**Kick-off: handbrake lever for the small car**

The car plant needs a floor-mounted handbrake lever between the front seats, working two rear-brake cables. We build 300,000 a year. It is a cheap car, so cost counts in every choice. We are a pressing and moulding shop, and we have no fine-blanking press.

**The car fixes**
- Two M8 bolts on parallel faces, 167 mm apart lengthwise. The rear bolt is 13 mm further right and its face 31 mm lower. An 18 mm diameter socket must reach both.
- Two 3 mm cables with 7 mm nipples. They pull rearward from behind the rear bolt, 25° below the mounting faces.
- A two-pole plug for 2.8 mm blades, on a 12 V warning-lamp input: grounded whenever the brake holds, open with the lever down.

**Brake work**
- At least 25 mm of cable pull within 40° of lever movement.
- At least 1,500 N total pull for 400 N at mid-grip, anywhere in the travel.
- Holding positions at most 3.5 mm of cable pull apart.
- Equal pull in both cables when their lengths differ by up to 5 mm; 15 mm of slack take-up.

**Strength**
- 400 N upward at mid-grip without permanent set.
- 300 N pull along the grip.
- 200 N sideways at mid-grip must not let the brake off.

**Hand**
- Thumb release: at most 10 mm and 30 N, and it survives a 100 N shove.
- At least 100 mm of grip length, matching the car's dark grained trim.

**Room and life**
- At most 75 mm wide, at most 160 mm ahead of the front bolt when lowered, and under 1.5 kg.
- Cabin air from -30 to 80 °C; ten pulls a day for 15 years.

---

**Where the rod has to pull**

I start with the lever ratio, because it sets every other load. The 160 mm limit ahead of the front bolt fixes how long the lever can be. I put mid-grip 232 mm from the pivot, measured along the grip, so 400 N gives 92.8 N·m.

The pull rod hangs on a pin below the pivot. For 25 mm of pull in 40°, the pin needs a radius of at least 25 / (2 sin 20°) = 37 mm. For 1,500 N it may have at most 92.8 / 1,500 = 62 mm. Near 37 mm the same hand would load the rod with 2.5 kN or more at every height, so I stay well above that and choose 53 mm. A swing of 35.5° then moves the pin 2 × 53 × sin 17.75° = 32 mm. That path lies 25° off the cable line, which leaves 29 mm of pull.

The rod's lever arm about the pivot falls from 53 mm low in the swing to 39 mm at the top. A 400 N hand therefore pulls 1,750 N at least and 2.4 kN at most. I size the steel for 2.4 kN.

**A pivot held from both sides**

With the hand off, the rod and the ratchet together push the pivot rearward with up to 3.2 kN. The simplest frame is one plate with a stud. That push acts about 10 mm off the plate, so the plate must take 3.2 kN × 10 mm = 32 N·m out of plane, and a 200 N side push at the grip brings nearly 50 N·m more. Thin sheet is weak that way, so a second bracket holds the other end of the pivot.

Both brackets are 2.5 mm S355 in a cold-forming grade, blanked from coil, formed, pierced and zinc plated. Their feet lie on each other, and the floor bolts clamp both pairs. The right bracket's rear leg steps outward, so that an 18 mm socket stands between leg and pull rod.

The arm is 3 mm sheet. At the grip it becomes a channel, because a flat blade of the same height would see 200 N × 67 mm / 31 mm³ = 430 MPa under the side push. A cold-formed hub is welded into it, with a bought PTFE-lined bush in each end. The bushes run on a ground steel sleeve. The pivot rivet clamps that sleeve between side bracket and sector, so the rivet can be set hard without locking the lever.

**Teeth on the frame, pawl on the arm**

Teeth on the arm and a pawl on the frame would also hold, but the thumb's motion would then have to cross the turning joint. With the pawl on the arm, the release stays inside the lever. The toothed sector is riveted to the base bracket.

Ten teeth at 3.4° give steps of 53 mm × 0.059 = 3.1 mm of pull. At 64 mm radius the tooth carries 92.8 / 0.064 = 1.45 kN. Pawl and tooth overlap by 1.6 mm over 4 mm of thickness, about 230 MPa, so both are hardened C45. An ordinary blanked edge is too rough to lock on and we can't fine-blank, so the tooth faces are broached through the full thickness.

A side push could slide the pawl off the sector. A guide rivet in the arm therefore has an 18.5 mm head that reaches behind both, with 0.2 mm of float.

The stops bypass the pawl. At the top a rubber buffer on the rod pin meets a tab on the side bracket, and half a degree later a horn on the sector stops the guide rivet. At the bottom the arm's flange lands on a shaved edge of the side bracket.

**From thumb to pawl**

A moulded glass-filled nylon rod runs inside the channel. A bent steel wire could also work the pawl, but it would need a separate fixing for the button; the moulding has its snap built in. Its peg passes through a slot in the arm into the pawl's fork. A small toe hooks behind the fork, so that the cranked rod can't roll its peg out.

One spring returns button, rod and pawl. With 1.1 mm wire and six coils it has about 1.45 N/mm. Compressed 10 mm at rest and 16 mm when pushed, it gives about 15 to 23 N. An acetal guide in the channel's mouth carries the spring's other end.

**Cables and lamp**

The pull rod is cold formed, with an upset eye and a rolled M6 × 1 thread. At 2.4 kN the thread sees 2,400 / 20 = 120 MPa. A long self-locking nut with a ball seat carries the equalizer, a dished bar of hardened C45. Its slots, 3.5 mm wide to pass the 3 mm cables and hold their 7 mm nipples, are 38 mm apart and it rocks 10° each way, which covers 38 × sin 10° = 6.6 mm of cable difference. The nut can take up 20 mm.

A bought plunger switch clips through a nylon carrier and the base bracket. The lowered arm presses it 2.2 mm. At the first tooth, 4.9° up, the arm's flange has moved away by 35 mm × sin 4.9° - 63 mm × (1 - cos 4.9°) = 2.8 mm there, so the contact is closed.

**What the hand touches**

Grip and shroud are dark polypropylene, in an impact grade for the cold. One moulding for both would need a core that can't be drawn past the neck, so I split them there. Six ribs in the grip crush onto the channel. An M5 screw tightens through a steel sleeve onto the arm, and its head pins the grip without clamping any plastic. The button is chrome-plated ABS.

**Putting it together**

1. Weld hub to arm, ream and plate.
2. Rivet the sector to the base; fit carrier, switch, carrier screw and lock nut.
3. Press the bushes into the hub and slide in the sleeve. Lay in the release rod, then the pawl, and set the pawl and guide rivets.
4. Rivet on the pull rod with its pin and buffer.
5. Slide the arm over the sector, add the side bracket, and set the pivot and foot rivets.
6. Snap on the shroud. Fit guide, grip, spacer sleeve and grip screw, then spring and button.
7. Thread on equalizer and nut.

**Against the brief**

- Cable pull and swing: met, 29 mm in 35.5°, or 36° to the hard stop.
- Pull at 400 N: met, 1,750 N at the worst point.
- Steps: met, 3.1 mm from tooth to tooth. The first tooth holds 4.5 mm above rest.
- Cable difference and slack: met, 6.6 mm and 20 mm.
- Mounting points: met. The shroud lies above the rear bolt, so that socket needs an angle head or a ratchet.
- Cable line: met, but with the lever down the rod passes less than 2 mm above the rear foot. A steeper cable would rub, so I must ask the car plant how far that angle varies.
- 400 N without set: not met yet. I estimate 280 MPa in the arm and up to 350 MPa beside the rear bolt, against 355. A rougher estimate has the side bracket yielding locally below 130 N, under a third of the load. That bracket must become more than three times as strong before release. How thick its sheet has to be, and how its legs and bends are shaped with the socket still passing, is yet to be worked out. The proof load must then confirm the whole lever. The model still has the weak bracket.
- 300 N along the grip: to be tested hot. The screw's head bears on the grip at 300 / (8.5 × 3.2) = 11 MPa. Impact polypropylene yields at about that in 80 °C, so the floor round the head must get thicker, or the head wider.
- 200 N sideways: to be tested. The guide rivet should keep the pawl on its teeth, but I expect a slight set near the hub's weld. Before release I must work out how far the arm then leans.
- Release: 6 mm, met. The force is 23 N before friction, so 30 N needs a test.
- 100 N shove: to be tested hot. The release rod's knee sees about 80 MPa, close to the strength of moist PA6-GF30 at 80 °C, so it must be made deeper. In a hot cabin the rod may also sag onto the grip screw's tip and drag lightly. Only 0.6 mm parts them, so the rod needs a relief there.
- Warning contact: right as drawn, but the plunger is free by only about 0.5 mm at the first tooth. I still have to add up the tolerances, with the switching point. Plug: met, two 2.8 mm blades.
- Grip length: met, about 120 mm. Trim match: to be approved on grained samples.
- Width: met, about 62 mm without the car's plug. Reach ahead of the front bolt: met, about 143 mm. Mass: about 1.3 kg as drawn, against 1.5 kg; the stronger side bracket has to be added in.
- Temperature range and 55,000 pulls: to be tested.
- Cost: not costed. A price per lever at 300,000 a year is still missing.

design.py (build123d, millimetres) builds the pieces and their assembly, and ends with product, the parts list, where each made piece names the folder of its shop programs. Its other words: bodies: what moves as one, the first standing still; joins: how the copies of a body hold; joints: a tree, each at 0 in the pose drawn; after: joints that move first; holds_by: the pair that keeps a setting, or hand, or load; stops: copies that meet at the end of a range; loops: pins that close a linkage; followers: pushed along until they touch; springs: their two ends; order: each copy with the way it comes from, and how far; show: about six seconds of the product at work; stands: false if it is held, hung or bolted down; mounted: what a wall, door or bench holds; comes_out: pulls right out; along: threaded on before the wire is fixed; bends: pressed aside as the other moves; part_of: the larger machine; yearly: how many are made in a year; spec: the ratings, loads, sizes and flows of such a product; turn: leaves its place by turning. Part 1 of 2:

FILE: design.py
"""Floor-mounted parking brake lever, pulled fully up.

Pieces are drawn in side view about the pivot: X forward, Y up, Z across, toward the side bracket.
The brackets' X runs along their feet, the lever's X along its grip.
"""
from functools import cache
from math import atan2, cos, degrees, dist, radians, sin, sqrt, tan

from build123d import *


PIVOT_HEIGHT = 112
FOOT_SLOPE, GRIP_RISE, ROD_SLOPE = -24, 28, 8.75
SWING, OVERTRAVEL = 35.5, 0.5  # below and above the top tooth
RAISED = GRIP_RISE - FOOT_SLOPE  # the lever's angle to the feet
DOWN = RAISED - SWING
SHEET, BEND_R = 2.5, 2
ARM_T, ARM_R = 3, 2.5
PLAY = 0.1

# Layers across the product: the near face of each sheet
BASE_Z, PAD_Z, WEB_Z, ARM_Z, SIDE_Z, LEG_Z = -16, -11.5, -4, -0.5, 15.5, 28
RATCHET_T, PAWL_T = 4, 4.5
RATCHET_Z, PAWL_Z = PAD_Z + RATCHET_T, WEB_Z - ARM_T - PLAY - PAWL_T


def polar(r, angle, about=(0, 0)):
    return about[0] + r * cos(radians(angle)), about[1] + r * sin(radians(angle))


def bearing(a, b):
    return degrees(atan2(b[1] - a[1], b[0] - a[0]))


def turned(point, angle):
    return polar(point[1], angle + 90, polar(point[0], angle))


# Brackets. Corners are (x, y) or (x, y, radius); a plan is (x, z).
REAR_FOOT_Y, FRONT_FOOT_Y = -87, -56  # where the two brackets' feet meet
FLOOR_HOLE_D = 9  # for M8 floor bolts
FRONT_BOLT, FOOT_END = (131, 0.5), 143
REAR_LEG_X = -33
REAR_BOLT = (-36, 13.5)  # an 18 mm socket passes between the pull rod and the leg
FOOT_RIVET_AT = Plane((REAR_LEG_X, REAR_FOOT_Y - SHEET, -6), z_dir=(0, -1, 0))  # flush with the underside
BASE_OUTLINE = [(-46, -92), (-46, -74, 10), (-43, -67, 10), (-42, -51, 4), (-33, -45.5, 15), (-22, -32, 15), (-12, 0, 20),
                (-2, 26, 20), (8, 39, 15), (35, 43, 10), (48, 35, 15), (86, 28, 6), (90, 20, 5), (91.5, 4.5, 10), (107, -10, 3), (115, -10, 3),
                (125.5, -19.5, 3), (127.5, -30, 8), (FOOT_END, -46, 5), (FOOT_END, -62), (112, -62), (54, -39), (57.5, -29, 4),
                (44, -21, 6), (14.5, -42.5, 2), (22, -53), (-10, -80), (-10, -92)]
BASE_WALLS = [(-70, REAR_FOOT_Y), (-17, REAR_FOOT_Y, 5), (-14.5, -75.5, 10), (43.5, -27, 10), (115, FRONT_FOOT_Y, 12),
              (160, FRONT_FOOT_Y), (160, 70), (-70, 70)]
BASE_PLAN = [(-60, -25), (150, -25), (150, 17), (116, 17, 3), (114, -6, 6), (50, -6), (22, -11), (-12, -6), (-21.5, -6, 3),
             (-21.5, LEG_Z, 3), (-60, LEG_Z)]
PAD = [(-90, -62), (-20.5, -62, 12), (30, -9, 20), (58, 0, 12), (54, 30, 25), (20, 90), (-90, 90)]
PAD_SLOPE = 33
NOTCH_R, NOTCH_Z = 13, 10
LEG_FOOT, LEG_SLOPE, LEG_R = (114, FRONT_FOOT_Y), 130, 4  # the underside of the side bracket's front flange
SIDE_OUTLINE = [(-45, -90), (-46.5, -76, 15), (-7.5, 10.5, 11), (68, 10.5), (124, -50), (FOOT_END, -50), (FOOT_END, -58),
                (114, -58), (100, -44.5, 8), (82.5, -42, 3), (63, -17.5, 10), (52, -19), (40, -10.5, 6), (20, -12, 30), (-1.5, -10, 10),
                (-21.5, -65, 40), (-21.5, -90)]
SIDE_WALLS = [(-70, REAR_FOOT_Y + SHEET), (-16, REAR_FOOT_Y + SHEET), (160, -70), (160, FRONT_FOOT_Y), (*LEG_FOOT, 14),
              polar(110, LEG_SLOPE, LEG_FOOT), (-70, 28)]
JOGGLE = [(-100, -61), (-100, -120), (-5, -120), (-5, -45, 8)]
JOGGLE_SLOPE = 26
FRONT_DART, REAR_DART = (19, 6, 5), (8, 3, 4)  # length, height, radius

# Arm
GRIP_Y, ARM_END = 74.5, 250
CHANNEL_Z = ARM_T - WEB_Z
CHANNEL_TIP, CHANNEL_TAPER = 9.5, 0.6  # half its height at the tip
FLANGE_SLOPE, FLANGE_OFFSET = 30, 63
ROD_PIN_AT = (14.5, -51)
LUG_R = 10  # the arm's edge round the rod pin, behind its head
FLANGE_START, RELIEF_R = 6, 4.5  # where the lower flange begins, and the round relief between it and that lug
PAWL_AT, PEG_AT = (74, 13.5), (84, 39.5)
PEG_D, STROKE = 7, 6
TOE_L, TOE_W, TOE_T, TOE_Z = 6, 4, 1, PAWL_Z - 3 * PLAY  # the peg's toe behind the pawl; its length is from the peg's axis
RAIL_AT, RAIL_L, RAIL_RISE = (35, 50), 58, 23.5  # the stretch of the upper flange that the shroud sits on
EAR_X, EAR_Z = (54, 76), 9.5  # there the flange is wider, for the shroud's barb
GRIP_SCREW_AT, GRIP_SCREW_L = (189, 1.5), 8  # (x, z), under the grip


def channel_half(x):
    return CHANNEL_TIP + (ARM_END - x) * tan(radians(CHANNEL_TAPER))


def in_channel(x, side):
    """A point on the inner face of the channel's upper (1) or lower (-1) flange."""
    return x, GRIP_Y + side * (channel_half(x) - ARM_T)


def on_flange(along, out=0, lever=0):
    """A point beside the outer face of the arm's lower flange, with the lever at that angle."""
    return turned((along, -FLANGE_OFFSET - out), FLANGE_SLOPE + lever)


# Under the shroud the upper flange runs back to the pivot, against side loads
ARM_OUTLINE = [(-13, 0.5, 12), (ROD_PIN_AT[0] - LUG_R, -41, 10), (*polar(LUG_R * sqrt(2), 225, ROD_PIN_AT), LUG_R),
               (*polar(LUG_R / cos(radians(30)), 300, ROD_PIN_AT), LUG_R - 0.5), (*on_flange(FLANGE_START, -10), RELIEF_R), on_flange(FLANGE_START, 2),
               on_flange(67, 2), (*on_flange(67, -6), 1.5), (88, -12, 2), (98.5, -7.5, 6), (116.5, 29.5, 1.5), (126, 24.5), (165, 58), (ARM_END, 58), (ARM_END, 90), (80, 90),
               (12, 60), (12, 47.5, 5)]
# The lower wall swings out past the rod pin's lug, which stays flat
ARM_WALLS = [on_flange(-45, 4), (*on_flange(-9, 4), 10), (*on_flange(-2, -ARM_T), 4), on_flange(76, -ARM_T), (115, 18), (130, 47, 25), (*in_channel(157, -1), 18),
             in_channel(ARM_END + 5, -1), in_channel(ARM_END + 5, 1), (*in_channel(148, 1), 30), (*polar(RAIL_L, RAIL_RISE, RAIL_AT), 40),
             (*RAIL_AT, 40), (8, RAIL_AT[1]), (-30, 47)]
WEB = [(21, -42.5, 4), (135, 23.5, 20), (300, 23.5), (300, 113), (-60, 113), (-60, 42), (52, 42, 20), (52, 11, 20)]
WEB_SLOPE, STEP_R = 36, 7
HUB_D, HUB_BORE, BUSH_BORE, BUSH_D, BUSH_FLANGE, BUSH_L = 17, 12, 10, 18, 1, 9  # for ISO 3547 flanged bushes
HUB_COLLAR = 23
BUSH_R = 1  # the radius under an ISO 3547 bush's flange
SLEEVE_D, SLEEVE_L = 9.96, SIDE_Z - SHEET - RATCHET_Z  # 10 f7 once it is plated
HUB_Z, HUB_L = RATCHET_Z + BUSH_FLANGE + PLAY, SLEEVE_L - 2 * (BUSH_FLANGE + PLAY)

# Ratchet, about the pivot in the lever's axes
TIP_R, ROOT_R, TEETH, TOOTH_PITCH = 65, 62.5, 10, 3.4
TOP_TOOTH, FACE_LEAN, BACKLASH = -7, 0.5, 0.1  # degrees
PAWL_R = 8.8
GUIDE_R, GUIDE_WAY, HORN_R = 69.3, 26.5, 72  # the guide rivet runs round the sector's rim, up to its horn
GUIDE_AT = polar(GUIDE_R, GUIDE_WAY)
SECTOR_RIVETS = [polar(48, -11), polar(48, -32)]

# Rivets: the holes that they stand in
PIVOT_D, PIN_D, PIN_TAIL_D, PAWL_PIN_D, RIVET_D = 7, 8, 6.5, 8, 6
HEAD_D, HEAD_T, PIP_D, PIP_H = 15.5, 2, 6, 2
COLLAR_D, BUFFER_D = 10, 15
BUFFER_Z, PIN_HEAD_Z = 6, SIDE_Z + 0.5
SUNK_D, FOOT_RIVET_D, FOOT_SUNK_D = 10, 5, 8

# Pull rod and equalizer
ROD_D, ROD_L = 6, 176
ROD_THREAD, ADJUST, NUT_OFF = 40, 20, 19  # M6; how far the nut takes up slack, and backs off until it is free
EYE_L, EYE_NECK, NECK_D = 19, 6, 8
EYE_D, EYE_T = 15, 3  # under the rod pin's head
ROD_Z = ARM_Z + 2 * PLAY + EYE_T / 2
NUT_AT, NUT_L, NUT_AF = 161, 14.5, 10  # the centre of its ball seat, from the rod pin
EQUALIZER_ROLL, EQUALIZER_ROCK = -40, 6
EQUALIZER_HOLE, BALL_R, ROCK = 8, 4.8, 10  # the hole lets it rock so many degrees each way
EQUALIZER_Z = SHEET + sqrt(BALL_R ** 2 - EQUALIZER_HOLE ** 2 / 4)
EQUALIZER_HALF, FLOOR_X, FLOOR_Y, DISH_H = 26, 21, 7, 14
DISH_R, PRONG_Y = 4, 6  # the dish's inner bend radius, and half the width over the prongs
CABLE_SPAN, CABLE_SLOT = 38, 3.5  # for 3 mm brake cables

# Handle. Shroud rows: a point of the back, a point of the front, and how deep each is rounded.
WALL = 2.5
NECK_X, BAND_END, BAND_DEPTH, NECK_SLANT, NECK_HALF = 162.5, 169, 0.1, 20, 15.5
SHROUD_LEAN, LEAN_WAY = 4, 225  # its sides open toward the hem
SHROUD_ROWS = [((170, 92), (182, 56.5), 13, 15), ((152, 91.3), (163, 53), 13, 14), ((128, 89.8), (147, 44.5), 14, 14),
               ((100, 88.3), (134, 31.5), 15, 14), ((67, 86.5), (127.8, 16), 17, 15), ((35, 82), (127, -1), 18, 15),
               ((5, 72.5), (125.8, -18), 16.5, 14), ((-24, 61), (123, -34), 14, 13), ((-55, 49), (116.5, -51), 11, 12)]
HEM = [(-140, 66.5), (-5, 40.5, 80), (27, 29.5, 60), (79, -15, 8), (93, -10, 5), (98, -18, 6), (95, -27, 1), (108, -38, 30), (190, -90.5),
       (190, -180), (-140, -180)]
RIBS = [((-56, 52.3), (42.5, 33.3), 2), ((42.5, 33.3), (106.5, -7), 1.8), ((46, 40.5), (40, 25.5), 2.4), ((93.5, 31.5), (81, -4), 2.4)]
RIB_W = 4.6
RIB_POINT, GROOVE_W, GROOVE_DEPTH = 9, 1, 0.8
DRAFT, TONGUE_END, CHEEK_T, CHEEK_BARB = 0.5, 197, 1.6, 1.1
RIB_START, RIB_T, FLOOR_TOP = 177, 1.5, 60  # inside the grip
CRUSH, CRUSHED = 0.1, 0.04  # how tight each of its ribs is moulded, and is drawn on the arm
CAP_D, CAP_H = 8.5, 5  # the grip screw's head
SPACER_D, SPACER_BORE = 7, 5.3  # the steel sleeve under it
GRIP_SCREW = Plane((GRIP_SCREW_AT[0], GRIP_Y - channel_half(GRIP_SCREW_AT[0]) - WALL, GRIP_SCREW_AT[1]), z_dir=(0, -1, 0))
GRIP_ROWS = [(155, 53, 92, NECK_HALF), (200, 56.7, 91.3, 14.9), (250, 58.5, 90.3, 14.2), (305, 59.5, 89, 13.4)]  # x, belly, back, half width
GRIP_END, END_SLANT = 289.5, 28
CREASE, CROWN = 8.5, 0.4  # how far the crease lies under the grip's back, and how full the back is
BUTTON_X, BUTTON_END, BUTTON_H, BUTTON_W, BUTTON_R = 272, 301, 17.6, 13, 4.5
BAR_H, BAR_T, SOCKET_L, BARB, STEM_H, KNEE_X, FIN_W = 9.4, 4, 7, 0.6, 8, 163, 2.6  # the release rod
END_WALL, BUTTON_DRAFT, SOCKET_W, POST_H, SLIT = 3, 0.75, 6, 2.8, 0.9
GUIDE_X, GUIDE_T, PLUG_L, PLUG_W = ARM_END + PLAY, 2.5, 3, 10
SPRING_D, SPRING_WIRE, SPRING_COILS, SPRING_FREE = 13, 1.1, 6, 29.5
SPRING_L = BUTTON_X - GUIDE_X - GUIDE_T

# Switch carrier and switch, in the brackets' axes
FAN_R, FAN_T, CARRIER_T = 92.5, 1.8, 3
FAN_RIBS, FAN_PITCH, FAN_RIB_W, FAN_RIB_H = 5, 4.5, 2, 0.5
SCREW_AT, SCREW_D, SCREW_HOLE = (93.5, -22), 5, 5.5
SCREW_L = 12
HOOK_AT, HOOK_SLOPE, HOOK_W = (114.5, -19), -41, 8
HOOK_REACH = 1.5  # behind the base
SWITCH_ALONG, SWITCH_PRESS, SWITCH_TRAVEL = 35, 2.2, 4
SWITCH_W, SWITCH_L, SWITCH_H, SWITCH_Y, SOCKET_H = 10, 19, 20.5, -7, 14
PLUNGER_W, PLUNGER_Z, LATCH_W, LATCH_BARB = 4, 17.5, 5, 0.7
SWITCH_PLACE = Pos(*on_flange(SWITCH_ALONG, 0, DOWN), BASE_Z + CARRIER_T) * Rot(Z=FLANGE_SLOPE + DOWN)


def outline(corners, plane=Plane.XY):
    """A face through corners, each rounded by its third number."""
    with BuildSketch() as sketch:
        Polygon(*[c[:2] for c in corners], align=None)
        for x, y, r in (c for c in corners if len(c) == 3):
            fillet(sketch.vertices().sort_by_distance((x, y, 0))[0], r)
    face = sketch.face()
    return plane * (face if face.normal_at().Z > 0 else -face)


def prism(corners, z0=-50, z1=50):
    return Solid.extrude(outline(corners, Plane.XY.offset(z0)), (0, 0, z1 - z0))


def plan(corners):
    """All that lies over or under corners (x, z)."""
    return Solid.extrude(outline(corners, Plane.XZ.offset(150)), (0, 300, 0))


def edge_near(part, *point):
    return min(part.edges(), key=lambda e: e.distance_to(point))


def stepped(corners, z0, z1, slope, radius):
    """A slab whose face at z0 rises smoothly to z1 inside corners."""
    way = 1 if z1 > z0 else -1
    with BuildPart() as slab:
        add(prism([(-200, -200), (400, -200), (400, 200), (-200, 200)], z0 - 45 * way, z0))
        extrude(outline(corners, Plane.XY.offset(z1)), z1 - z0, dir=(0, 0, -1), taper=slope - 90)
        fillet([e for e in slab.edges(Select.LAST).filter_by(Plane.XY)], radius)
    return slab.part


def dart(x, y, z, way, length, height, radius):
    """A round stiffening rib that lies across a foot's bend at (x, y, z)."""
    crest = Vector(0, -length, way * height)
    along = crest.normalized()
    axis = Vector(x, y + length, z) + along.cross(Vector(-way, 0, 0)) * radius
    return Solid.make_cylinder(radius, crest.length + 20, Plane(axis - along * 10, z_dir=along))


def over(punch, thickness=SHEET):
    """The punch with the sheet on it."""
    return punch.solid().offset_3d([], thickness)


@cache
def base_punch():
    with BuildPart() as punch:
        add(prism(BASE_WALLS, BASE_Z, 30))
        fillet(edge_near(punch, -40, REAR_FOOT_Y, BASE_Z), BEND_R)
        add(stepped(PAD, BASE_Z, PAD_Z, PAD_SLOPE, 5), mode=Mode.SUBTRACT)
        add(dart(FRONT_BOLT[0], FRONT_FOOT_Y, BASE_Z, 1, *FRONT_DART), mode=Mode.SUBTRACT)
    return punch.part


def base_holes():
    """(place, diameter) of the round holes."""
    return [(Plane((0, 0, PAD_Z)), PIVOT_D), (Plane((*SCREW_AT, BASE_Z)), SCREW_HOLE),
            *[(Plane((*turned(p, RAISED), PAD_Z)), RIVET_D) for p in SECTOR_RIVETS], *floor_holes()]


def floor_holes():
    return [(Plane((x, y, z), z_dir=(0, 1, 0)), FLOOR_HOLE_D) for (x, z), y in ((FRONT_BOLT, FRONT_FOOT_Y), (REAR_BOLT, REAR_FOOT_Y))]


def by_hook(along, out):
    return polar(out, HOOK_SLOPE + 90, polar(along, HOOK_SLOPE, HOOK_AT))


def hook_slot():
    return [(*by_hook(u, v), 1.3) for u, v in ((-6, -0.6), (6, -0.6), (6, 3.8), (-6, 3.8))]


def switch_window(side=PLAY, end=PLAY):
    """Through base and carrier: the steel places the switch along its stroke, and the switch pins the carrier"""
    w, l = SWITCH_W / 2 + side, SWITCH_L / 2 + end
    return [(*on_flange(SWITCH_ALONG + u, v - SWITCH_Y, DOWN), 1.3 + end) for u, v in ((-w, -l), (w, -l), (w, l), (-w, l))]


def base_windows():
    return [hook_slot(), switch_window(LATCH_BARB + PLAY)]


def pierce(holes):
    for place, d in holes:
        with Locations(place):
            Cylinder(d / 2, 3 * SHEET, mode=Mode.SUBTRACT)


def make_base():
    with BuildPart() as base:
        add(over(base_punch()))
        add(base_punch(), mode=Mode.SUBTRACT)
        add(prism(BASE_OUTLINE), mode=Mode.INTERSECT)
        add(plan(BASE_PLAN), mode=Mode.INTERSECT)
        add([prism(corners) for corners in base_windows()], mode=Mode.SUBTRACT)
        pierce(base_holes())
        with Locations(FOOT_RIVET_AT):
            CounterSinkHole(FOOT_RIVET_D / 2, FOOT_SUNK_D / 2, 2 * SHEET, 90)
    return base.part


@cache
def side_punch():
    face = SIDE_Z - SHEET
    pin = turned(ROD_PIN_AT, RAISED)
    notch = polar(NOTCH_R - SHEET - BUFFER_D / 2, bearing((0, 0), pin) - 90, pin)
    with BuildPart() as punch:
        add(stepped(JOGGLE, face, LEG_Z - SHEET, JOGGLE_SLOPE, 12))
        add(prism(SIDE_WALLS, -20, 30), mode=Mode.INTERSECT)
        with Locations(notch):
            Cylinder(NOTCH_R, 100, mode=Mode.SUBTRACT)
        fillet(edge_near(punch, *polar(NOTCH_R, 90, notch), face), BEND_R)
        fillet(edge_near(punch, REAR_LEG_X, REAR_FOOT_Y + SHEET, LEG_Z - SHEET), BEND_R)
        fillet(edge_near(punch, *polar(50, LEG_SLOPE, LEG_FOOT), face), LEG_R)
        add(dart(REAR_LEG_X, REAR_FOOT_Y + SHEET, LEG_Z - SHEET, -1, *REAR_DART), mode=Mode.SUBTRACT)
    return punch.part


def side_holes():
    return [(Plane((0, 0, SIDE_Z)), PIVOT_D), (FOOT_RIVET_AT.offset(-1.5 * SHEET), FOOT_RIVET_D), *floor_holes()]


def down_stop():
    """Shaved from the front flange, so that the lowered arm's flange lands square on its edge"""
    return [on_flange(along, out, DOWN) for along, out in ((40, 0), (70, 0), (70, -8), (40, -8))]


def make_side():
    far, clear, x = BASE_Z + BEND_R + 0.5, CHANNEL_Z + 1, FRONT_BOLT[0]
    edge = SIDE_Z - SHEET - LEG_R
    corners = [(-60, far), (0, far), (0, NOTCH_Z), (61.5, NOTCH_Z), (63, clear), (75, clear), (75, 1), (100, 1, 15), (118, far, 4),
               (x - 7, far, 2), (x - 4, far + 4.5, 2), (x + 4, far + 4.5, 2), (x + 7, far, 2), (FOOT_END, far, 2), (FOOT_END, edge, 3),
               (LEG_FOOT[0] + 4, edge, 12), (85, 30), (-60, 30)]
    with BuildPart() as side:
        add(over(side_punch()))
        add(side_punch(), mode=Mode.SUBTRACT)
        add(prism(SIDE_OUTLINE), mode=Mode.INTERSECT)
        add(plan(corners), mode=Mode.INTERSECT)
        add(prism(down_stop(), z1=clear), mode=Mode.SUBTRACT)
        pierce(side_holes())
    return side.part


@cache
def arm_punch():
    with BuildPart() as punch:
        add(stepped(WEB, ARM_Z, WEB_Z, WEB_SLOPE, STEP_R))
        add(prism(ARM_WALLS, -20, 12), mode=Mode.INTERSECT)
        fillet([edge_near(punch, *on_flange(30, -ARM_T), ARM_Z), *[edge_near(punch, *in_channel(200, s), WEB_Z) for s in (1, -1)]], ARM_R)
    return punch.part


def arm_holes():
    return [(Plane((0, 0, ARM_Z)), HUB_D + PLAY), (Plane((*ROD_PIN_AT, ARM_Z)), PIN_TAIL_D), *[(Plane((*p, WEB_Z)), RIVET_D) for p in (PAWL_AT, GUIDE_AT)]]


def arm_slots():
    """Both ends and the width: the side hole, and the slot that guides and stops the release rod's peg."""
    return [((25, 19.5), (31, 21), 10), ((PEG_AT[0] - STROKE + 0.25, PEG_AT[1]), (PEG_AT[0] + 1, PEG_AT[1]), PEG_D + 0.5)]


def slot(a, b, width):
    with BuildSketch() as sketch:
        SlotCenterPoint((Vector(a) + Vector(b)) / 2, b, width)
    return sketch.face()


def make_arm():
    with BuildPart() as arm:
        add(over(arm_punch(), ARM_T))
        add(arm_punch(), mode=Mode.SUBTRACT)
        add(prism(ARM_OUTLINE), mode=Mode.INTERSECT)
        # The flanges fall away at the tip, to lead the handle on
        edge = plan([(-20, -10), (ARM_END + 4, -10), (ARM_END + 4, CHANNEL_Z - 2), (ARM_END - 4, CHANNEL_Z), (-20, CHANNEL_Z)])
        ear = plan([(EAR_X[0] - 12, 0), (EAR_X[1] + 12, 0), (EAR_X[1], EAR_Z, 3), (EAR_X[0], EAR_Z, 3)]) & prism([(0, 40), (100, 40), (100, 90), (0, 90)])
        add(edge + ear, mode=Mode.INTERSECT)
        pierce([*arm_holes(), (GRIP_SCREW.offset(-WALL - ARM_T / 2), SCREW_D)])
        extrude([slot(*s) for s in arm_slots()], 10, both=True, mode=Mode.SUBTRACT)
    return arm.part


def ring(outer, inner, length):
    with BuildPart() as part:
        with BuildSketch():
            Circle(outer / 2)
            Circle(inner / 2, mode=Mode.SUBTRACT)
        extrude(amount=length)
    return part.part


def hub_profile(bore):
    """Its collar lies against the arm, and so sets the arm's distance from the sector. Both mouths are chamfered, so that the bushes' flanges seat."""
    collar, mouth = ARM_Z - ARM_T - HUB_Z, HUB_BORE / 2 + BUSH_R
    deep = mouth - bore / 2
    return [(bore / 2, HUB_L - deep), (mouth, HUB_L), (HUB_D / 2, HUB_L, 0.5), (HUB_D / 2, collar), (HUB_COLLAR / 2, collar, 0.5), (HUB_COLLAR / 2, 0, 0.5),
            (mouth, 0), (bore / 2, deep)]

def make_hub():
    with BuildPart() as hub:
        revolve(outline(hub_profile(HUB_BORE), Plane.XZ), Axis.Z)
    return hub.part


def make_sleeve():
    """The pivot rivet clamps it between the side bracket and the sector; the bushes run on it."""
    return ring(SLEEVE_D, PIVOT_D, SLEEVE_L)

def make_bush():
    with BuildPart() as bush:
        add(ring(BUSH_D, BUSH_BORE, BUSH_FLANGE))
        add(ring(HUB_BORE + 0.06, BUSH_BORE, BUSH_L))
        chamfer(bush.faces().sort_by(Axis.Z)[-1].outer_wire().edges(), 0.3)
        fillet(edge_near(bush, 0, HUB_BORE / 2, BUSH_FLANGE), BUSH_R)
    return bush.part


def teeth():
    """From the lowest tooth up: each has a steep locking face and a long back."""
    corners = []
    for k in range(TEETH - 1, -1, -1):
        root = TOP_TOOTH - k * TOOTH_PITCH
        corners += [(*polar(TIP_R + 0.5, root - FACE_LEAN), 0.4), (*polar(ROOT_R - 0.5, root), 0.4)]
    return corners


def sector_outline(teeth):
    """Below the teeth the pawl lies free on a land. Above them the rim guides the arm, and the horn stops it."""
    rest, stop = TOP_TOOTH - SWING, GUIDE_WAY + OVERTRAVEL
    horn = lambda r, across: turned((r, PAWL_PIN_R + across), stop)
    rim = (*polar(TIP_R / cos(radians(15)), 13.5), TIP_R)
    return [(*polar(ROOT_R, rest - 5), 3), (*polar(ROOT_R, rest + 1.5), 1), *teeth, (*polar(TIP_R, -3.7), 2), rim, (*horn(TIP_R, 0), 2),
            (*horn(HORN_R, 0), 1.5), (*horn(HORN_R - 2, 8), 3), (*horn(56, 9), 10), (42, 13, 10), (-9, 12.5, 10), (-15, -5, 10)]


def make_sector():
    with BuildPart() as sector:
        extrude(outline(sector_outline(teeth())), RATCHET_T)
        Hole(PIVOT_D / 2)
        with Locations([(*p, RATCHET_T) for p in SECTOR_RIVETS]):
            CounterSinkHole(RIVET_D / 2, SUNK_D / 2, counter_sink_angle=90)
    return sector.part


def pawl_outline():
    """About the lever's pivot: the nose in the top gap, the fork round the peg, and the round hub."""
    lean = bearing(PAWL_AT, PEG_AT)
    fork = lambda along, across, r: (*polar(across, lean + 90, polar(along, lean, PEG_AT)), r)
    gap, nose = PEG_D / 2 + 0.15, TOP_TOOTH + BACKLASH
    side = gap + 4.8
    return [(*polar(ROOT_R - 0.35, nose - 0.02), 0.45), (*polar(TIP_R + 4.8, nose - 1.15), 2), (84, 9.5, 10), fork(3.5, -side, 2), fork(3.5, -gap, 1),
            fork(-5.5, -gap, 2.5), fork(-5.5, gap, 2.5), fork(3.5, gap, 1), fork(3.5, side, 2), fork(-8, side, 5),
            (*polar(PAWL_R + 0.7, 170, PAWL_AT), PAWL_R), (*polar(TIP_R + 1.6, nose + 3.3), 3)]


def make_pawl():
    with BuildPart() as pawl:
        extrude(outline(pawl_outline()), PAWL_T)
        with Locations(PAWL_AT):
            Hole(PAWL_PIN_D / 2)
    return pawl.part


def shank(hole, play=PLAY):
    return (hole - play) / 2


def pip_head(z, radius):
    """The (r, z) of a flat head that bears at z, with its dimpled pip."""
    top = z + HEAD_T
    return [(0, top + PIP_H - 0.7), (0.8, top + PIP_H - 0.7), (1.5, top + PIP_H), (PIP_D / 2 - 0.3, top + PIP_H, 0.8), (PIP_D / 2, top, 0.3),
            (radius, top, 0.9), (radius, z, 0.3)]


def sunk(hole, countersink, grip):
    """The (r, z) of a rivet whose head lies flush at z = 0."""
    rim = countersink / 2 - 0.3
    return [(0, 0), (rim, 0), (rim, -0.3), (shank(hole), shank(hole) - countersink / 2), (shank(hole), -grip)]


def shouldered(head, high):
    """The (r, z) of a rivet whose shoulder stands on the arm at z = 0, and whose head lies behind the pawl or the sector."""
    grip = PAWL_T + 2 * PLAY
    return [(0, grip + high), (head / 2, grip + high, 0.6), (head / 2, grip), (PAWL_PIN_R, grip), (PAWL_PIN_R, 0), (shank(RIVET_D), 0), (shank(RIVET_D), -ARM_T)]


# Each rivet from its head to where its tail leaves the last sheet
PIN_R, PAWL_PIN_R = shank(PIN_D, 0.3), shank(PAWL_PIN_D, 0.25)  # the running shanks
PIVOT_RIVET = [*pip_head(SIDE_Z, HEAD_D / 2), (shank(PIVOT_D), SIDE_Z), (shank(PIVOT_D), PAD_Z - SHEET)]
EYE_TOP = ROD_Z + EYE_T / 2 + 2 * PLAY
ROD_PIN = [*pip_head(PIN_HEAD_Z, HEAD_D / 2), (COLLAR_D / 2, PIN_HEAD_Z), (COLLAR_D / 2, EYE_TOP), (PIN_R, EYE_TOP), (PIN_R, ARM_Z),
           (shank(PIN_TAIL_D), ARM_Z), (shank(PIN_TAIL_D), ARM_Z - ARM_T)]
PAWL_RIVET, GUIDE_RIVET = shouldered(12, 1.5), shouldered(18.5, 2.5)
SECTOR_RIVET, FOOT_RIVET = sunk(RIVET_D, SUNK_D, RATCHET_T + SHEET), sunk(FOOT_RIVET_D, FOOT_SUNK_D, 2 * SHEET)


def rivet(profile):
    """As set: the tail is upset to a flat head."""
    r, z = profile[-1]
    with BuildPart() as part:
        revolve(outline([*profile, (1.5 * r, z), (1.5 * r, z - 0.6 * r, 0.4 * r), (0, z - 0.6 * r)], Plane.XZ), Axis.Z)
    return part.part


def make_pivot_rivet():
    return rivet(PIVOT_RIVET)


def make_rod_pin():
    return rivet(ROD_PIN)


def make_pawl_rivet():
    return rivet(PAWL_RIVET)


def make_guide_rivet():
    """Sector and pawl both run between its head and the arm, which keeps them in one plane under side loads."""
    return rivet(GUIDE_RIVET)


def make_sector_rivet():
    return rivet(SECTOR_RIVET)


def make_foot_rivet():
    return rivet(FOOT_RIVET)


def make_buffer():
    with BuildPart() as buffer:
        add(ring(BUFFER_D, COLLAR_D - 0.5, PIN_HEAD_Z - BUFFER_Z))
        fillet(buffer.edges().filter_by(GeomType.CIRCLE).group_by(SortBy.RADIUS)[-1], 0.6)
    return buffer.part


def eye_profile():
    """The (r, x) of the rod's upset end, before it is flattened."""
    return [(0, EYE_D / 2), (4, EYE_D / 2, 2), (EYE_D / 2, 3.5, 5), (EYE_D / 2, -3, 8), (NECK_D / 2, -EYE_L), (ROD_D / 2, -EYE_L - EYE_NECK)]


def make_pull_rod():
    """From the eye's hole along -X."""
    with BuildPart() as rod:
        revolve(outline([(x, r, *f) for r, x, *f in [*eye_profile(), (ROD_D / 2, -ROD_L), (0, -ROD_L)]]), Axis.X)
        with Locations((-EYE_L, 0, EYE_T / 2 + 5), (-EYE_L, 0, -EYE_T / 2 - 5)):
            Box(2 * EYE_L, 2 * EYE_D, 10, align=(Align.MIN, Align.CENTER, Align.CENTER), mode=Mode.SUBTRACT)
        Hole(PIN_D / 2)
    return rod.part


def make_nut():
    """A long M6 nut with a ball seat, about the ball's centre."""
    with BuildPart() as nut:
        with BuildSketch():
            RegularPolygon(NUT_AF / 2, 6, major_radius=False)
        extrude(amount=-NUT_L)
        revolve(outline([(0, 0), (NUT_AF / 2 - 0.1, 0), (6.5, -1), (6.5, 1.5 - NUT_L), (4.5, -NUT_L), (0, -NUT_L)], Plane.XZ), Axis.Z, mode=Mode.INTERSECT)
        Sphere(BALL_R)
        Hole(ROD_D / 2)
    return nut.part


@cache
def equalizer_punch():
    side, end = FLOOR_Y + 4.5, FLOOR_X + 20
    with BuildPart() as punch:
        extrude(outline([(-side, DISH_H), (-FLOOR_Y, 0), (FLOOR_Y, 0), (side, DISH_H)], Plane.YZ), 50, both=True)
        add(plan([(-end, DISH_H), (-FLOOR_X, 0), (FLOOR_X, 0), (end, DISH_H)]), mode=Mode.INTERSECT)
        fillet(punch.edges().filter_by(Plane.XY, reverse=True), DISH_R + 2)
        fillet(punch.faces().sort_by(Axis.Z)[0].edges(), DISH_R)
    return punch.part


def mirrored(corners):
    return corners + [(-x, *rest) for x, *rest in corners[::-1]]


def make_equalizer():
    """A dished bar whose walls run out beside the cables; each cable passes through a slot, and the raised end keeps its nipple in the dish."""
    half = mirrored([(EQUALIZER_HALF, PRONG_Y, 1.5), (FLOOR_X, PRONG_Y, 4), (14, 14)])
    with BuildPart() as equalizer:
        add(over(equalizer_punch()))
        add(equalizer_punch(), mode=Mode.SUBTRACT)
        add(prism(half + [(-x, -y, *r) for x, y, *r in half]), mode=Mode.INTERSECT)
        add(plan(mirrored([(30, -5), (30, 5), (17, 5, 2), (7, 7.5, 12)])), mode=Mode.INTERSECT)
        Hole(EQUALIZER_HOLE / 2)
        extrude([slot((s * CABLE_SPAN / 2, 0), (s * EQUALIZER_HALF, 0), CABLE_SLOT) for s in (1, -1)], 10, both=True, mode=Mode.SUBTRACT)
    return equalizer.part


def section(back, belly, deep_back, deep_belly, half, crown=1):
    """A section that stands across two points: rounded at both, half(point) wide between. A crown under 1 leaves a crease."""
    back, belly = Vector(back), Vector(belly)
    up = (back - belly).normalized()
    side = lambda p, share: p + Vector(0, 0, share * half(p))
    a, b = back - up * deep_back, belly + up * deep_belly
    c, d = back + up * deep_back / 3, belly - up * deep_belly / 3
    return Wire([Edge.make_bezier(side(a, 1), side(c, crown), side(c, -crown), side(a, -1)), Edge.make_line(side(a, -1), side(b, -1)),
                 Edge.make_bezier(side(b, -1), side(d, -1), side(d, 1), side(b, 1)), Edge.make_line(side(b, 1), side(a, 1))])


def slanted(x0, x1, slant0=NECK_SLANT, slant1=NECK_SLANT):
    """The corners between two slanted cuts across the grip's axis."""
    corners = (x0, slant0, 180), (x1, slant1, 180), (x1, slant1, -70), (x0, slant0, -70)
    return [(x + tan(radians(slant)) * drop, GRIP_Y - drop) for x, slant, drop in corners]


def between(*cuts, **slants):
    return prism(slanted(*cuts, **slants))


@cache
def grip_body(inset=0):
    return Solid.make_loft([section((x, back - inset), (x, belly + inset), CREASE - 0.5 * inset, 13 - inset, lambda p: half - inset, CROWN)
                            for x, belly, back, half in GRIP_ROWS])


def shroud_half(p):
    return NECK_HALF + tan(radians(SHROUD_LEAN)) * (Vector(p) - Vector(NECK_X, GRIP_Y)).dot(Vector(polar(1, LEAN_WAY)))


@cache
def shroud_body(inset=0):
    wires = []
    for k, (back, front, deep_back, deep_front) in enumerate(SHROUD_ROWS):
        up = (Vector(back) - Vector(front)).normalized()
        under_neck = {0: 3.9, 1: 1.5}.get(k, 1.15)  # the wall thickens there, so that the core draws
        wires.append(section(Vector(back) - up * inset * (1 if k < 3 else 1.2), Vector(front) + up * inset * under_neck, deep_back - inset, deep_front - inset,
                             lambda p: shroud_half(p) - inset))
    return Solid.make_loft(wires)


def rib(a, b, height):
    """A round-crested rib on both sides of the shroud."""
    lean = Vector(polar(tan(radians(SHROUD_LEAN)), LEAN_WAY))
    with BuildPart() as part:
        extrude(slot(a, b, RIB_W), 35, taper=0.7)
        split(bisect_by=Plane((*a, shroud_half(a) + height), z_dir=Vector(0, 0, 1) - lean), keep=Keep.BOTTOM)
        fillet(part.faces().sort_by(Axis.Z)[-1].edges(), 1.7)
        mirror(about=Plane.XY)
    return part.part


def rib_point(a, b, height):
    """The rib runs out in a point, on both sides of the shroud."""
    root, tip = (Vector(*p, shroud_half(p) + height - RIB_W / 2) for p in (b, polar(RIB_POINT, bearing(a, b), b)))
    cone = Solid.make_cone(RIB_W / 2 - PLAY, 0.7, RIB_POINT, Plane(root, z_dir=tip - root))
    return [cone, cone.mirror(Plane.XY)]


def neck():
    """The smooth band between its two grooves. A tongue lies under the arm, round the grip screw's sleeve and just clear of its head"""
    x, z = GRIP_SCREW_AT
    clear = GRIP_SCREW.origin.Y + 2 * PLAY
    under = lambda x: (x, GRIP_Y - channel_half(x))
    drafted = lambda corners: extrude(outline(corners), 20, both=True, taper=DRAFT, mode=Mode.PRIVATE)
    with BuildPart() as part:
        add(prism([under(BAND_END + 2), under(TONGUE_END), (TONGUE_END, clear), (BAND_END + 3, clear)], z - 7, z + 5))
        extrude(Plane.XZ * slot((x, z), (x, z + 10), SPACER_D + 2 * PLAY), -GRIP_Y, mode=Mode.SUBTRACT)
        add(grip_body(GROOVE_DEPTH) & drafted(slanted(NECK_X - 1, BAND_END)))
        add(grip_body(BAND_DEPTH) & drafted(slanted(NECK_X + GROOVE_W, BAND_END - GROOVE_W)))
    return part.part


def shroud_outside():
    with BuildPart() as shroud:
        add(neck())
        add(shroud_body() & between(-120, NECK_X))
        add([rib(*r) for r in RIBS])
        add(rib_point(*RIBS[1]))
    return shroud.part


def saddle():
    """Three ribs under the back: a keel stands on the arm's upper flange, and two cheeks straddle it, one with a barb under the ear"""
    on_rail = lambda along: Plane(polar(ARM_T, RAIL_RISE + 90, polar(along, RAIL_RISE, RAIL_AT)), x_dir=(0, 0, 1), z_dir=polar(1, RAIL_RISE))
    far, near, barb = -CHANNEL_Z - 0.4, EAR_Z + 0.2, ARM_T + 0.25  # their draft closes these gaps further forward
    ribs = [(-17, [(1.2, -35), (1.2 + CHEEK_T, -35), (1.2 + CHEEK_T, -3), (1.2, -3)]),
            (20, [(far - CHEEK_T, -35), (far, -35), (far, 8), (far - CHEEK_T, 8)]),
            (20, [(near, -35), (near + CHEEK_T, -35), (near + CHEEK_T, 7), (near + 0.4, 7), (near - CHEEK_BARB, barb + 0.6), (near - CHEEK_BARB, barb), (near, barb)])]
    with BuildPart() as part:
        for along, corners in ribs:
            extrude(outline(corners, on_rail(along)), 120, taper=-DRAFT)
        add(prism([(0, 0), (RAIL_AT[0], 0), (RAIL_AT[0], RAIL_AT[1] + ARM_T), (0, RAIL_AT[1] + ARM_T)]), mode=Mode.SUBTRACT)
    return part.part


def shroud_room():
    """The inside, and the opening in the neck's end wall that fits the arm. Both draw along the arm's rail."""
    half, slant = channel_half(BAND_END) + PLAY, tan(radians(NECK_SLANT))
    roof, sill = (BAND_END - WALL - half * slant, GRIP_Y + half), (BAND_END + half * slant, GRIP_Y - half)
    opening = prism([polar(d, RAIL_RISE, p) for p, d in ((sill, -4), (sill, 4), (roof, 6), (roof, -1))], -CHANNEL_Z - PLAY, CHANNEL_Z + PLAY)
    return (shroud_body(WALL) & between(-120, BAND_END - WALL)) - saddle() + (opening & between(NECK_X, BAND_END))


def make_shroud():
    with BuildPart() as shroud:
        add(shroud_outside())
        add(prism(HEM), mode=Mode.SUBTRACT)
        add(shroud_room(), mode=Mode.SUBTRACT)
    return shroud.part


def across(x, height, width, radius):
    """A rounded rectangle across the grip's axis."""
    with BuildSketch(Plane((x, GRIP_Y, 0), x_dir=(0, 1, 0), z_dir=(1, 0, 0))) as sketch:
        RectangleRounded(height, width, radius)
    return sketch.sketch.face()


def grip_outside():
    with BuildPart() as grip:
        add(grip_body() & between(BAND_END, GRIP_END, slant1=END_SLANT))
        fillet(grip.faces().sort_by(Axis.X)[-1].edges(), 2.5)
    return grip.part


def grip_ribs(crush):
    """One on each of the channel's flanges, one on each of their edges and two on the web. Their crests lead it in, and crush"""
    crest = [(RIB_START - 1, 1), (RIB_START + 4, -crush), (BUTTON_END, -crush)]
    high, wide = [(x, channel_half(x) + gap) for x, gap in crest], [(x, CHANNEL_Z + gap) for x, gap in crest]
    with BuildPart() as upright_ribs:
        for start, y in (RIB_START, GRIP_Y + 12), (TONGUE_END + 1, GRIP_Y - 12):
            with BuildSketch(Plane.YZ.offset(start)), Locations((y, GRIP_SCREW_AT[1])):
                Rectangle(10, RIB_T)
        extrude(amount=BUTTON_END - RIB_START, taper=-DRAFT)
        add(prism([(x, GRIP_Y - y) for x, y in high] + [(x, GRIP_Y + y) for x, y in high[::-1]]), mode=Mode.SUBTRACT)
    with BuildPart() as level_ribs:
        for y, z in (3.2, -11), (7.4, 11):
            with BuildSketch(Plane.YZ.offset(RIB_START)), Locations((GRIP_Y + y, z), (GRIP_Y - y, z)):
                Rectangle(RIB_T, 10)
        extrude(amount=BUTTON_END - RIB_START, taper=-DRAFT)
        add(plan([(x, -z) for x, z in wide] + wide[::-1]), mode=Mode.SUBTRACT)
    return [upright_ribs.part, level_ribs.part]


def button_hole():
    return Solid.extrude(across(BUTTON_X, BUTTON_H + 0.3, BUTTON_W + 0.3, BUTTON_R), (40, 0, 0)) & between(GRIP_END - END_WALL, GRIP_END, END_SLANT, END_SLANT)


def grip_room(crush=CRUSHED):
    """The floor is thicker where the screw's head bears"""
    floor = (RIB_START + 3, FLOOR_TOP)
    with BuildPart() as room:
        add(grip_body(WALL) & between(NECK_X, GRIP_END - END_WALL, slant1=END_SLANT))
        add(prism([(RIB_START, 50), (BUTTON_END, 50), polar(BUTTON_END - RIB_START, DRAFT, floor), floor]), mode=Mode.SUBTRACT)
        add(grip_ribs(crush), mode=Mode.SUBTRACT)
        add(button_hole())
    return room.part


def screw_hole():
    """The grip screw's head stands in it, and pins the grip to the arm"""
    return Solid.make_cylinder(CAP_D / 2 + PLAY, 30, GRIP_SCREW)


def make_grip():
    with BuildPart() as grip:
        add(grip_outside())
        add(grip_room(), mode=Mode.SUBTRACT)
        add(screw_hole(), mode=Mode.SUBTRACT)
    return grip.part


def button_room():
    with BuildPart() as room:
        extrude(across(BUTTON_X, BAR_H - 2 * BARB + 0.4, SOCKET_W, 1), 40, taper=DRAFT)
        add(between(BUTTON_X - 20, BUTTON_END - END_WALL, END_SLANT, END_SLANT), mode=Mode.INTERSECT)
    return room.part


def button_windows():
    """For the release rod's barbs"""
    return Solid.extrude(across(BUTTON_X + SOCKET_L, 60, SOCKET_W + 0.4, 0.5), (4, 0, 0))


def make_button():
    with BuildPart() as button:
        extrude(across(BUTTON_X, BUTTON_H, BUTTON_W, BUTTON_R), 40, taper=BUTTON_DRAFT)
        add(between(BUTTON_X - 20, BUTTON_END, END_SLANT, END_SLANT), mode=Mode.INTERSECT)
        fillet(button.faces().sort_by(Axis.X)[-1].edges(), 2.5)
        add([button_room(), button_windows()], mode=Mode.SUBTRACT)
    return button.part


def toe_window():
    """Behind the peg and over its toe, so that the mould can form it"""
    on_toe, high = Plane((*PEG_AT, TOE_Z)), BAR_T - TOE_Z
    with BuildPart() as window:
        with BuildSketch(on_toe), Locations((-TOE_L / 2 - 1, 0)):
            Rectangle(TOE_L - 1, TOE_W + 2 * PLAY)
        extrude(amount=high, taper=-3)
        with BuildSketch(on_toe):
            Circle(PEG_D / 2 - PLAY)
        extrude(amount=high, taper=DRAFT, mode=Mode.SUBTRACT)
    return window.part


def make_release_rod():
    """Its nose bottoms in the button and takes the thumb's push; two barbed prongs keep the button on; the peg works the pawl."""
    neck, catch, root, knee = BAR_H / 2 - BARB, BUTTON_X + SOCKET_L + 2 * PLAY, BUTTON_X - 8, (KNEE_X, GRIP_Y)
    post, tip = POST_H / 2, catch + 3.5
    edge = [(KNEE_X, STEM_H / 2), (222, STEM_H / 2, 10), (234, BAR_H / 2, 10), (root - 4, BAR_H / 2), (root + 2, neck), (catch, neck), (catch, BAR_H / 2),
            (catch + 0.8, BAR_H / 2), (tip, neck - 0.6), (tip, post + SLIT), (root, post + SLIT, 0.4), (root, post, 0.4), (tip + SLIT, post, 0.4),
            (tip + SLIT, neck - 0.1, 0.5), (BUTTON_END + 2, neck - 0.4)]
    fin = polar(PEG_D, bearing(PEG_AT, knee), PEG_AT)
    with BuildPart() as rod:
        extrude(outline([(x, GRIP_Y - y, *r) for x, y, *r in edge] + [(x, GRIP_Y + y, *r) for x, y, *r in edge[::-1]]), BAR_T / 2, both=True)
        add(between(NECK_X - 20, BUTTON_END - END_WALL, END_SLANT, END_SLANT), mode=Mode.INTERSECT)
        extrude(slot(PEG_AT, knee, STEM_H), BAR_T / 2, both=True)
        for d, reach in (PEG_D + 0.2, TOE_Z - TOE_T), (PEG_D + 3, WEB_Z + 0.2), (PEG_D + 3, BAR_T / 2):
            with BuildSketch(), Locations(PEG_AT):
                Circle(d / 2)
            extrude(amount=reach, taper=0.75)
        # The toe passes through the arm's slot and hooks behind the fork's rear prong, which keeps the peg in the fork.
        extrude(Plane.XY.offset(TOE_Z) * slot(PEG_AT, polar(TOE_L - TOE_W / 2, 180, PEG_AT), TOE_W), -TOE_T)
        add(toe_window(), mode=Mode.SUBTRACT)
        # Fins stiffen it, and slide between the arm's web and the shroud's neck.
        for reach, end in (WEB_Z + 0.2, ARM_END - 12), (CHANNEL_Z - 1.5, ARM_END - 12), (CHANNEL_Z - PLAY, KNEE_X + 14):
            with BuildSketch():
                add([slot(fin, knee, FIN_W), slot(knee, (end, GRIP_Y), FIN_W)])
            extrude(amount=reach, taper=1)
        with BuildSketch(), Locations(PEG_AT):
            Circle(1.5)
        extrude(amount=13, both=True, taper=-1, mode=Mode.SUBTRACT)
    return rod.part

def make_guide():
    """A plug in the channel's end: the release rod slides through it, and the spring holds it in."""
    with BuildPart() as guide:
        with BuildSketch():
            RectangleRounded(2 * CHANNEL_Z - 0.4, 2 * CHANNEL_TIP - 0.4, 2)
        extrude(amount=GUIDE_T)
        with BuildSketch():
            with Locations((-WEB_Z - 0.2 - PLUG_W / 2, 0)):
                RectangleRounded(PLUG_W, 2 * (CHANNEL_TIP - ARM_T) - 0.4, ARM_R + 0.2)
        extrude(amount=-PLUG_L)
        with BuildSketch():
            Rectangle(BAR_T + 0.4, BAR_H + 0.4)
        extrude(amount=5, both=True, mode=Mode.SUBTRACT)
    return guide.part


def make_spring():
    return ring(SPRING_D, SPRING_D - 2 * SPRING_WIRE, SPRING_L)

def hook_window():
    """Over the hook, so that the mould can form it."""
    return prism([by_hook(s * HOOK_W / 2, v) for s, v in ((-1, -4), (1, -4), (1, -0.5), (-1, -0.5))], BASE_Z - SHEET - PLAY, 0)


def make_carrier():
    """The plate takes the switch; the ribbed fan lies behind the pawl."""
    under, tip = -SHEET - PLAY, -0.5 - HOOK_REACH
    with BuildPart() as carrier:
        with BuildSketch(Plane.XY.offset(BASE_Z)) as fan:
            add(outline([(60, 0), (76, -6), (86.3, 9), (85, 19, 3), (100, 26), (100, 75), (64, 75)]))
            Circle(FAN_R, mode=Mode.INTERSECT)
            Circle(TIP_R + 4, mode=Mode.SUBTRACT)
        extrude(amount=FAN_T)
        with BuildSketch(Plane.XY.offset(BASE_Z + FAN_T)):
            for k in range(FAN_RIBS):
                Circle(FAN_R - 1.5 - FAN_PITCH * k)
                Circle(FAN_R - 1.5 - FAN_PITCH * k - FAN_RIB_W, mode=Mode.SUBTRACT)
            add(fan.sketch_local, mode=Mode.INTERSECT)
        extrude(amount=FAN_RIB_H)
        add(prism([(86.5, 11), (73, -4, 2), (68, -22, 2), (77, -33.5, 3), (121, -33.5, 4), (*by_hook(9, 1.5), 3), (*by_hook(-7, 1.5), 10)],
                  BASE_Z, BASE_Z + CARRIER_T))
        add(prism(switch_window(CARRIER_T, CARRIER_T), BASE_Z, BASE_Z + CARRIER_T))
        add([hook_window(), prism(switch_window())], mode=Mode.SUBTRACT)
        hook = [(-0.5, CARRIER_T), (-0.5, under), (tip, under), (tip, under - 1), (1.3, under - 2, 1), (1.5, 0), (1.5, CARRIER_T)]
        extrude(outline(hook, Plane((*HOOK_AT, BASE_Z), x_dir=polar(1, HOOK_SLOPE + 90), z_dir=polar(1, HOOK_SLOPE))), HOOK_W / 2, both=True)
        with Locations(SCREW_AT):
            Hole(SCREW_HOLE / 2)
    return carrier.part


def make_switch():
    """It clips in from behind the base, where its socket takes the car's plug on two 2.8 mm blades. The plunger points along +Y."""
    back, side = -CARRIER_T - SHEET, SWITCH_W / 2
    with BuildPart() as switch:
        for width, length, y, z0, z1 in ((SWITCH_W - 2, SWITCH_L - 4, SWITCH_Y - 2, 0, SWITCH_H), (SWITCH_W, SWITCH_L, SWITCH_Y, back - SOCKET_H, 0),
                                         (SWITCH_W, SWITCH_L + 5, SWITCH_Y, back - 2, back)):
            with BuildSketch(Plane.XY.offset(z0)), Locations((0, y)):
                RectangleRounded(width, length, 1.4)
            extrude(amount=z1 - z0)
        # Two latches, freed by squeezing their ends behind the base
        with Locations((side - 0.5, SWITCH_Y, -6), (0.5 - side, SWITCH_Y, -6)):
            Box(3, LATCH_W + 1, 30, mode=Mode.SUBTRACT)
        latch = [(side - 2, 11), (side - 2, 9), (side - 1, 9), (side - 1, back - 8), (side, back - 8), (side, PLAY), (side + LATCH_BARB, PLAY), (side, 4), (side, 9)]
        extrude([outline([(s * x, z) for x, z in latch], Plane.XZ.offset(-SWITCH_Y)) for s in (1, -1)], LATCH_W / 2, both=True)
        with Locations((0, SWITCH_Y, back - SOCKET_H)):
            Box(4.4, SWITCH_L - 4, 20, mode=Mode.SUBTRACT)
            with Locations((0, 3, 6.5), (0, -3, 6.5)):
                Box(0.8, 2.8, 7)
        with Locations((0, 0, PLUNGER_Z)):
            Box(PLUNGER_W + 2 * PLAY, 21, PLUNGER_W + 2 * PLAY, mode=Mode.SUBTRACT)
    return switch.part


def make_plunger():
    with BuildPart() as plunger:
        with Locations((0, SWITCH_PRESS - PLUNGER_W, PLUNGER_Z)):
            Box(PLUNGER_W, 2 * PLUNGER_W, PLUNGER_W)
        fillet(plunger.faces().sort_by(Axis.Y)[-1].edges().filter_by(Axis.Z), 1.5)
    return plunger.part


def make_screw():
    """Pan head M5 x 12 with a six-lobed socket."""
    with BuildPart() as screw:
        revolve(outline([(0, 3.7), (4.75, 3.7, 2), (4.75, 0), (SCREW_D / 2, 0), (SCREW_D / 2, -SCREW_L), (0, -SCREW_L)], Plane.XZ), Axis.Z)
        with BuildSketch(Plane.XY.offset(3.7)):
            Circle(2.25)
            with PolarLocations(2.45, 6):
                Circle(0.85, mode=Mode.SUBTRACT)
        extrude(amount=-1.9, mode=Mode.SUBTRACT)
    return screw.part


def make_grip_screw():
    """ISO 4762 M5 x 8, in the arm's lower flange"""
    with BuildPart() as screw:
        revolve(outline([(0, CAP_H), (CAP_D / 2, CAP_H, 0.5), (CAP_D / 2, 0), (SCREW_D / 2, 0), (SCREW_D / 2, -GRIP_SCREW_L), (0, -GRIP_SCREW_L)], Plane.XZ), Axis.Z)
        with BuildSketch(Plane.XY.offset(CAP_H)):
            RegularPolygon(2, 6, major_radius=False)
        extrude(amount=-2.5, mode=Mode.SUBTRACT)
    return screw.part


def make_spacer():
    """The grip screw tightens through it onto the arm, so that the shroud's tongue carries no preload"""
    return ring(SPACER_D, SPACER_BORE, WALL)


def make_lock_nut():
    """ISO 7040 M5, behind the base"""
    with BuildPart() as nut:
        with BuildSketch():
            RegularPolygon(4, 6, major_radius=False)
        extrude(amount=4.7)
        add(ring(7.5, SCREW_D, 6.2))
        Hole(SCREW_D / 2)
    return nut.part


upright = Pos(0, 0, PIVOT_HEIGHT) * Rot(X=90)
frame, lever = upright * Rot(Z=FOOT_SLOPE), upright * Rot(Z=GRIP_RISE)
rod = lever * Pos(*ROD_PIN_AT, ROD_Z) * Rot(Z=ROD_SLOPE - GRIP_RISE)
nut = rod * Pos(-NUT_AT, 0, 0) * Rot(Y=90)
seat = nut * Rot(Z=EQUALIZER_ROLL) * Rot(Y=-EQUALIZER_ROCK)
along_grip = lever * Pos(GUIDE_X, GRIP_Y) * Rot(Y=90)

if __name__ == "__main__":
    bush, sector_rivet = make_bush(), make_sector_rivet()
    assembly = Compound(children=[
        frame * make_base(),  # Base bracket-1
        frame * make_side(),  # Side bracket-1
        lever * Pos(Z=PAD_Z) * make_sector(),  # Sector-1
        *[lever * Pos(*p, RATCHET_Z) * sector_rivet for p in SECTOR_RIVETS],  # Sector rivet
        frame * make_pivot_rivet(),  # Pivot rivet-1
        frame * FOOT_RIVET_AT.location * make_foot_rivet(),  # Foot rivet-1
        frame * make_carrier(),  # Switch carrier-1
        frame * Pos(*SCREW_AT, BASE_Z + CARRIER_T) * make_screw(),  # Carrier screw-1
        frame * Pos(*SCREW_AT, BASE_Z - SHEET) * Rot(X=180) * make_lock_nut(),  # Lock nut-1
        frame * SWITCH_PLACE * make_switch(),  # Switch-1
        frame * SWITCH_PLACE * make_plunger(),  # Switch plunger-1
        lever * make_arm(),  # Arm-1
        lever * Pos(Z=HUB_Z) * make_hub(),  # Hub-1
        lever * Pos(Z=HUB_Z - BUSH_FLANGE) * bush,  # Bush-1
        lever * Pos(Z=HUB_Z + HUB_L + BUSH_FLANGE) * Rot(X=180) * bush,  # Bush-2
        frame * Pos(Z=RATCHET_Z) * make_sleeve(),  # Pivot sleeve-1
        lever * Pos(Z=PAWL_Z) * make_pawl(),  # Pawl-1
        lever * Pos(*PAWL_AT, WEB_Z - ARM_T) * Rot(X=180) * make_pawl_rivet(),  # Pawl rivet-1
        lever * Pos(*GUIDE_AT, WEB_Z - ARM_T) * Rot(X=180) * make_guide_rivet(),  # Guide rivet-1
        lever * Pos(*ROD_PIN_AT) * make_rod_pin(),  # Rod pin-1
        lever * Pos(*ROD_PIN_AT, BUFFER_Z) * make_buffer(),  # Buffer-1
        rod * make_pull_rod(),  # Pull rod-1
        nut * make_nut(),  # Adjusting nut-1
        seat * Pos(Z=EQUALIZER_Z) * make_equalizer(),  # Equalizer-1
        lever * make_release_rod(),  # Release rod-1
        along_grip * make_guide(),  # Rod guide-1
        along_grip * Pos(Z=GUIDE_T) * make_spring(),  # Button spring-1
        lever * make_button(),  # Button-1
        lever * make_shroud(),  # Shroud-1
        lever * make_grip(),  # Grip-1
        lever * GRIP_SCREW.offset(-WALL).location * make_spacer(),  # Spacer sleeve-1
        lever * GRIP_SCREW.location * make_grip_screw(),  # Grip screw-1
    ])


def at(place, *point):
    return list((place * Pos(*point)).position)


def way(place, *vector):
    return list((place * Pos(*vector)).position - place.position)


def made(material, finish, *names, **more):
    return {n: {"folder": n.lower().replace(" ", "_"), "material": material, "finish": finish, **more} for n in names}


NEAR, FAR = [0, -1, 0], [0, 1, 0]
SWITCH = "parking brake warning switch, plunger type, 12 V 1 A, two 2.8 mm blades"
MID_GRIP = at(lever, 232, GRIP_Y)

product = {
    "name": "Parking brake lever",
    "yearly": 300000,
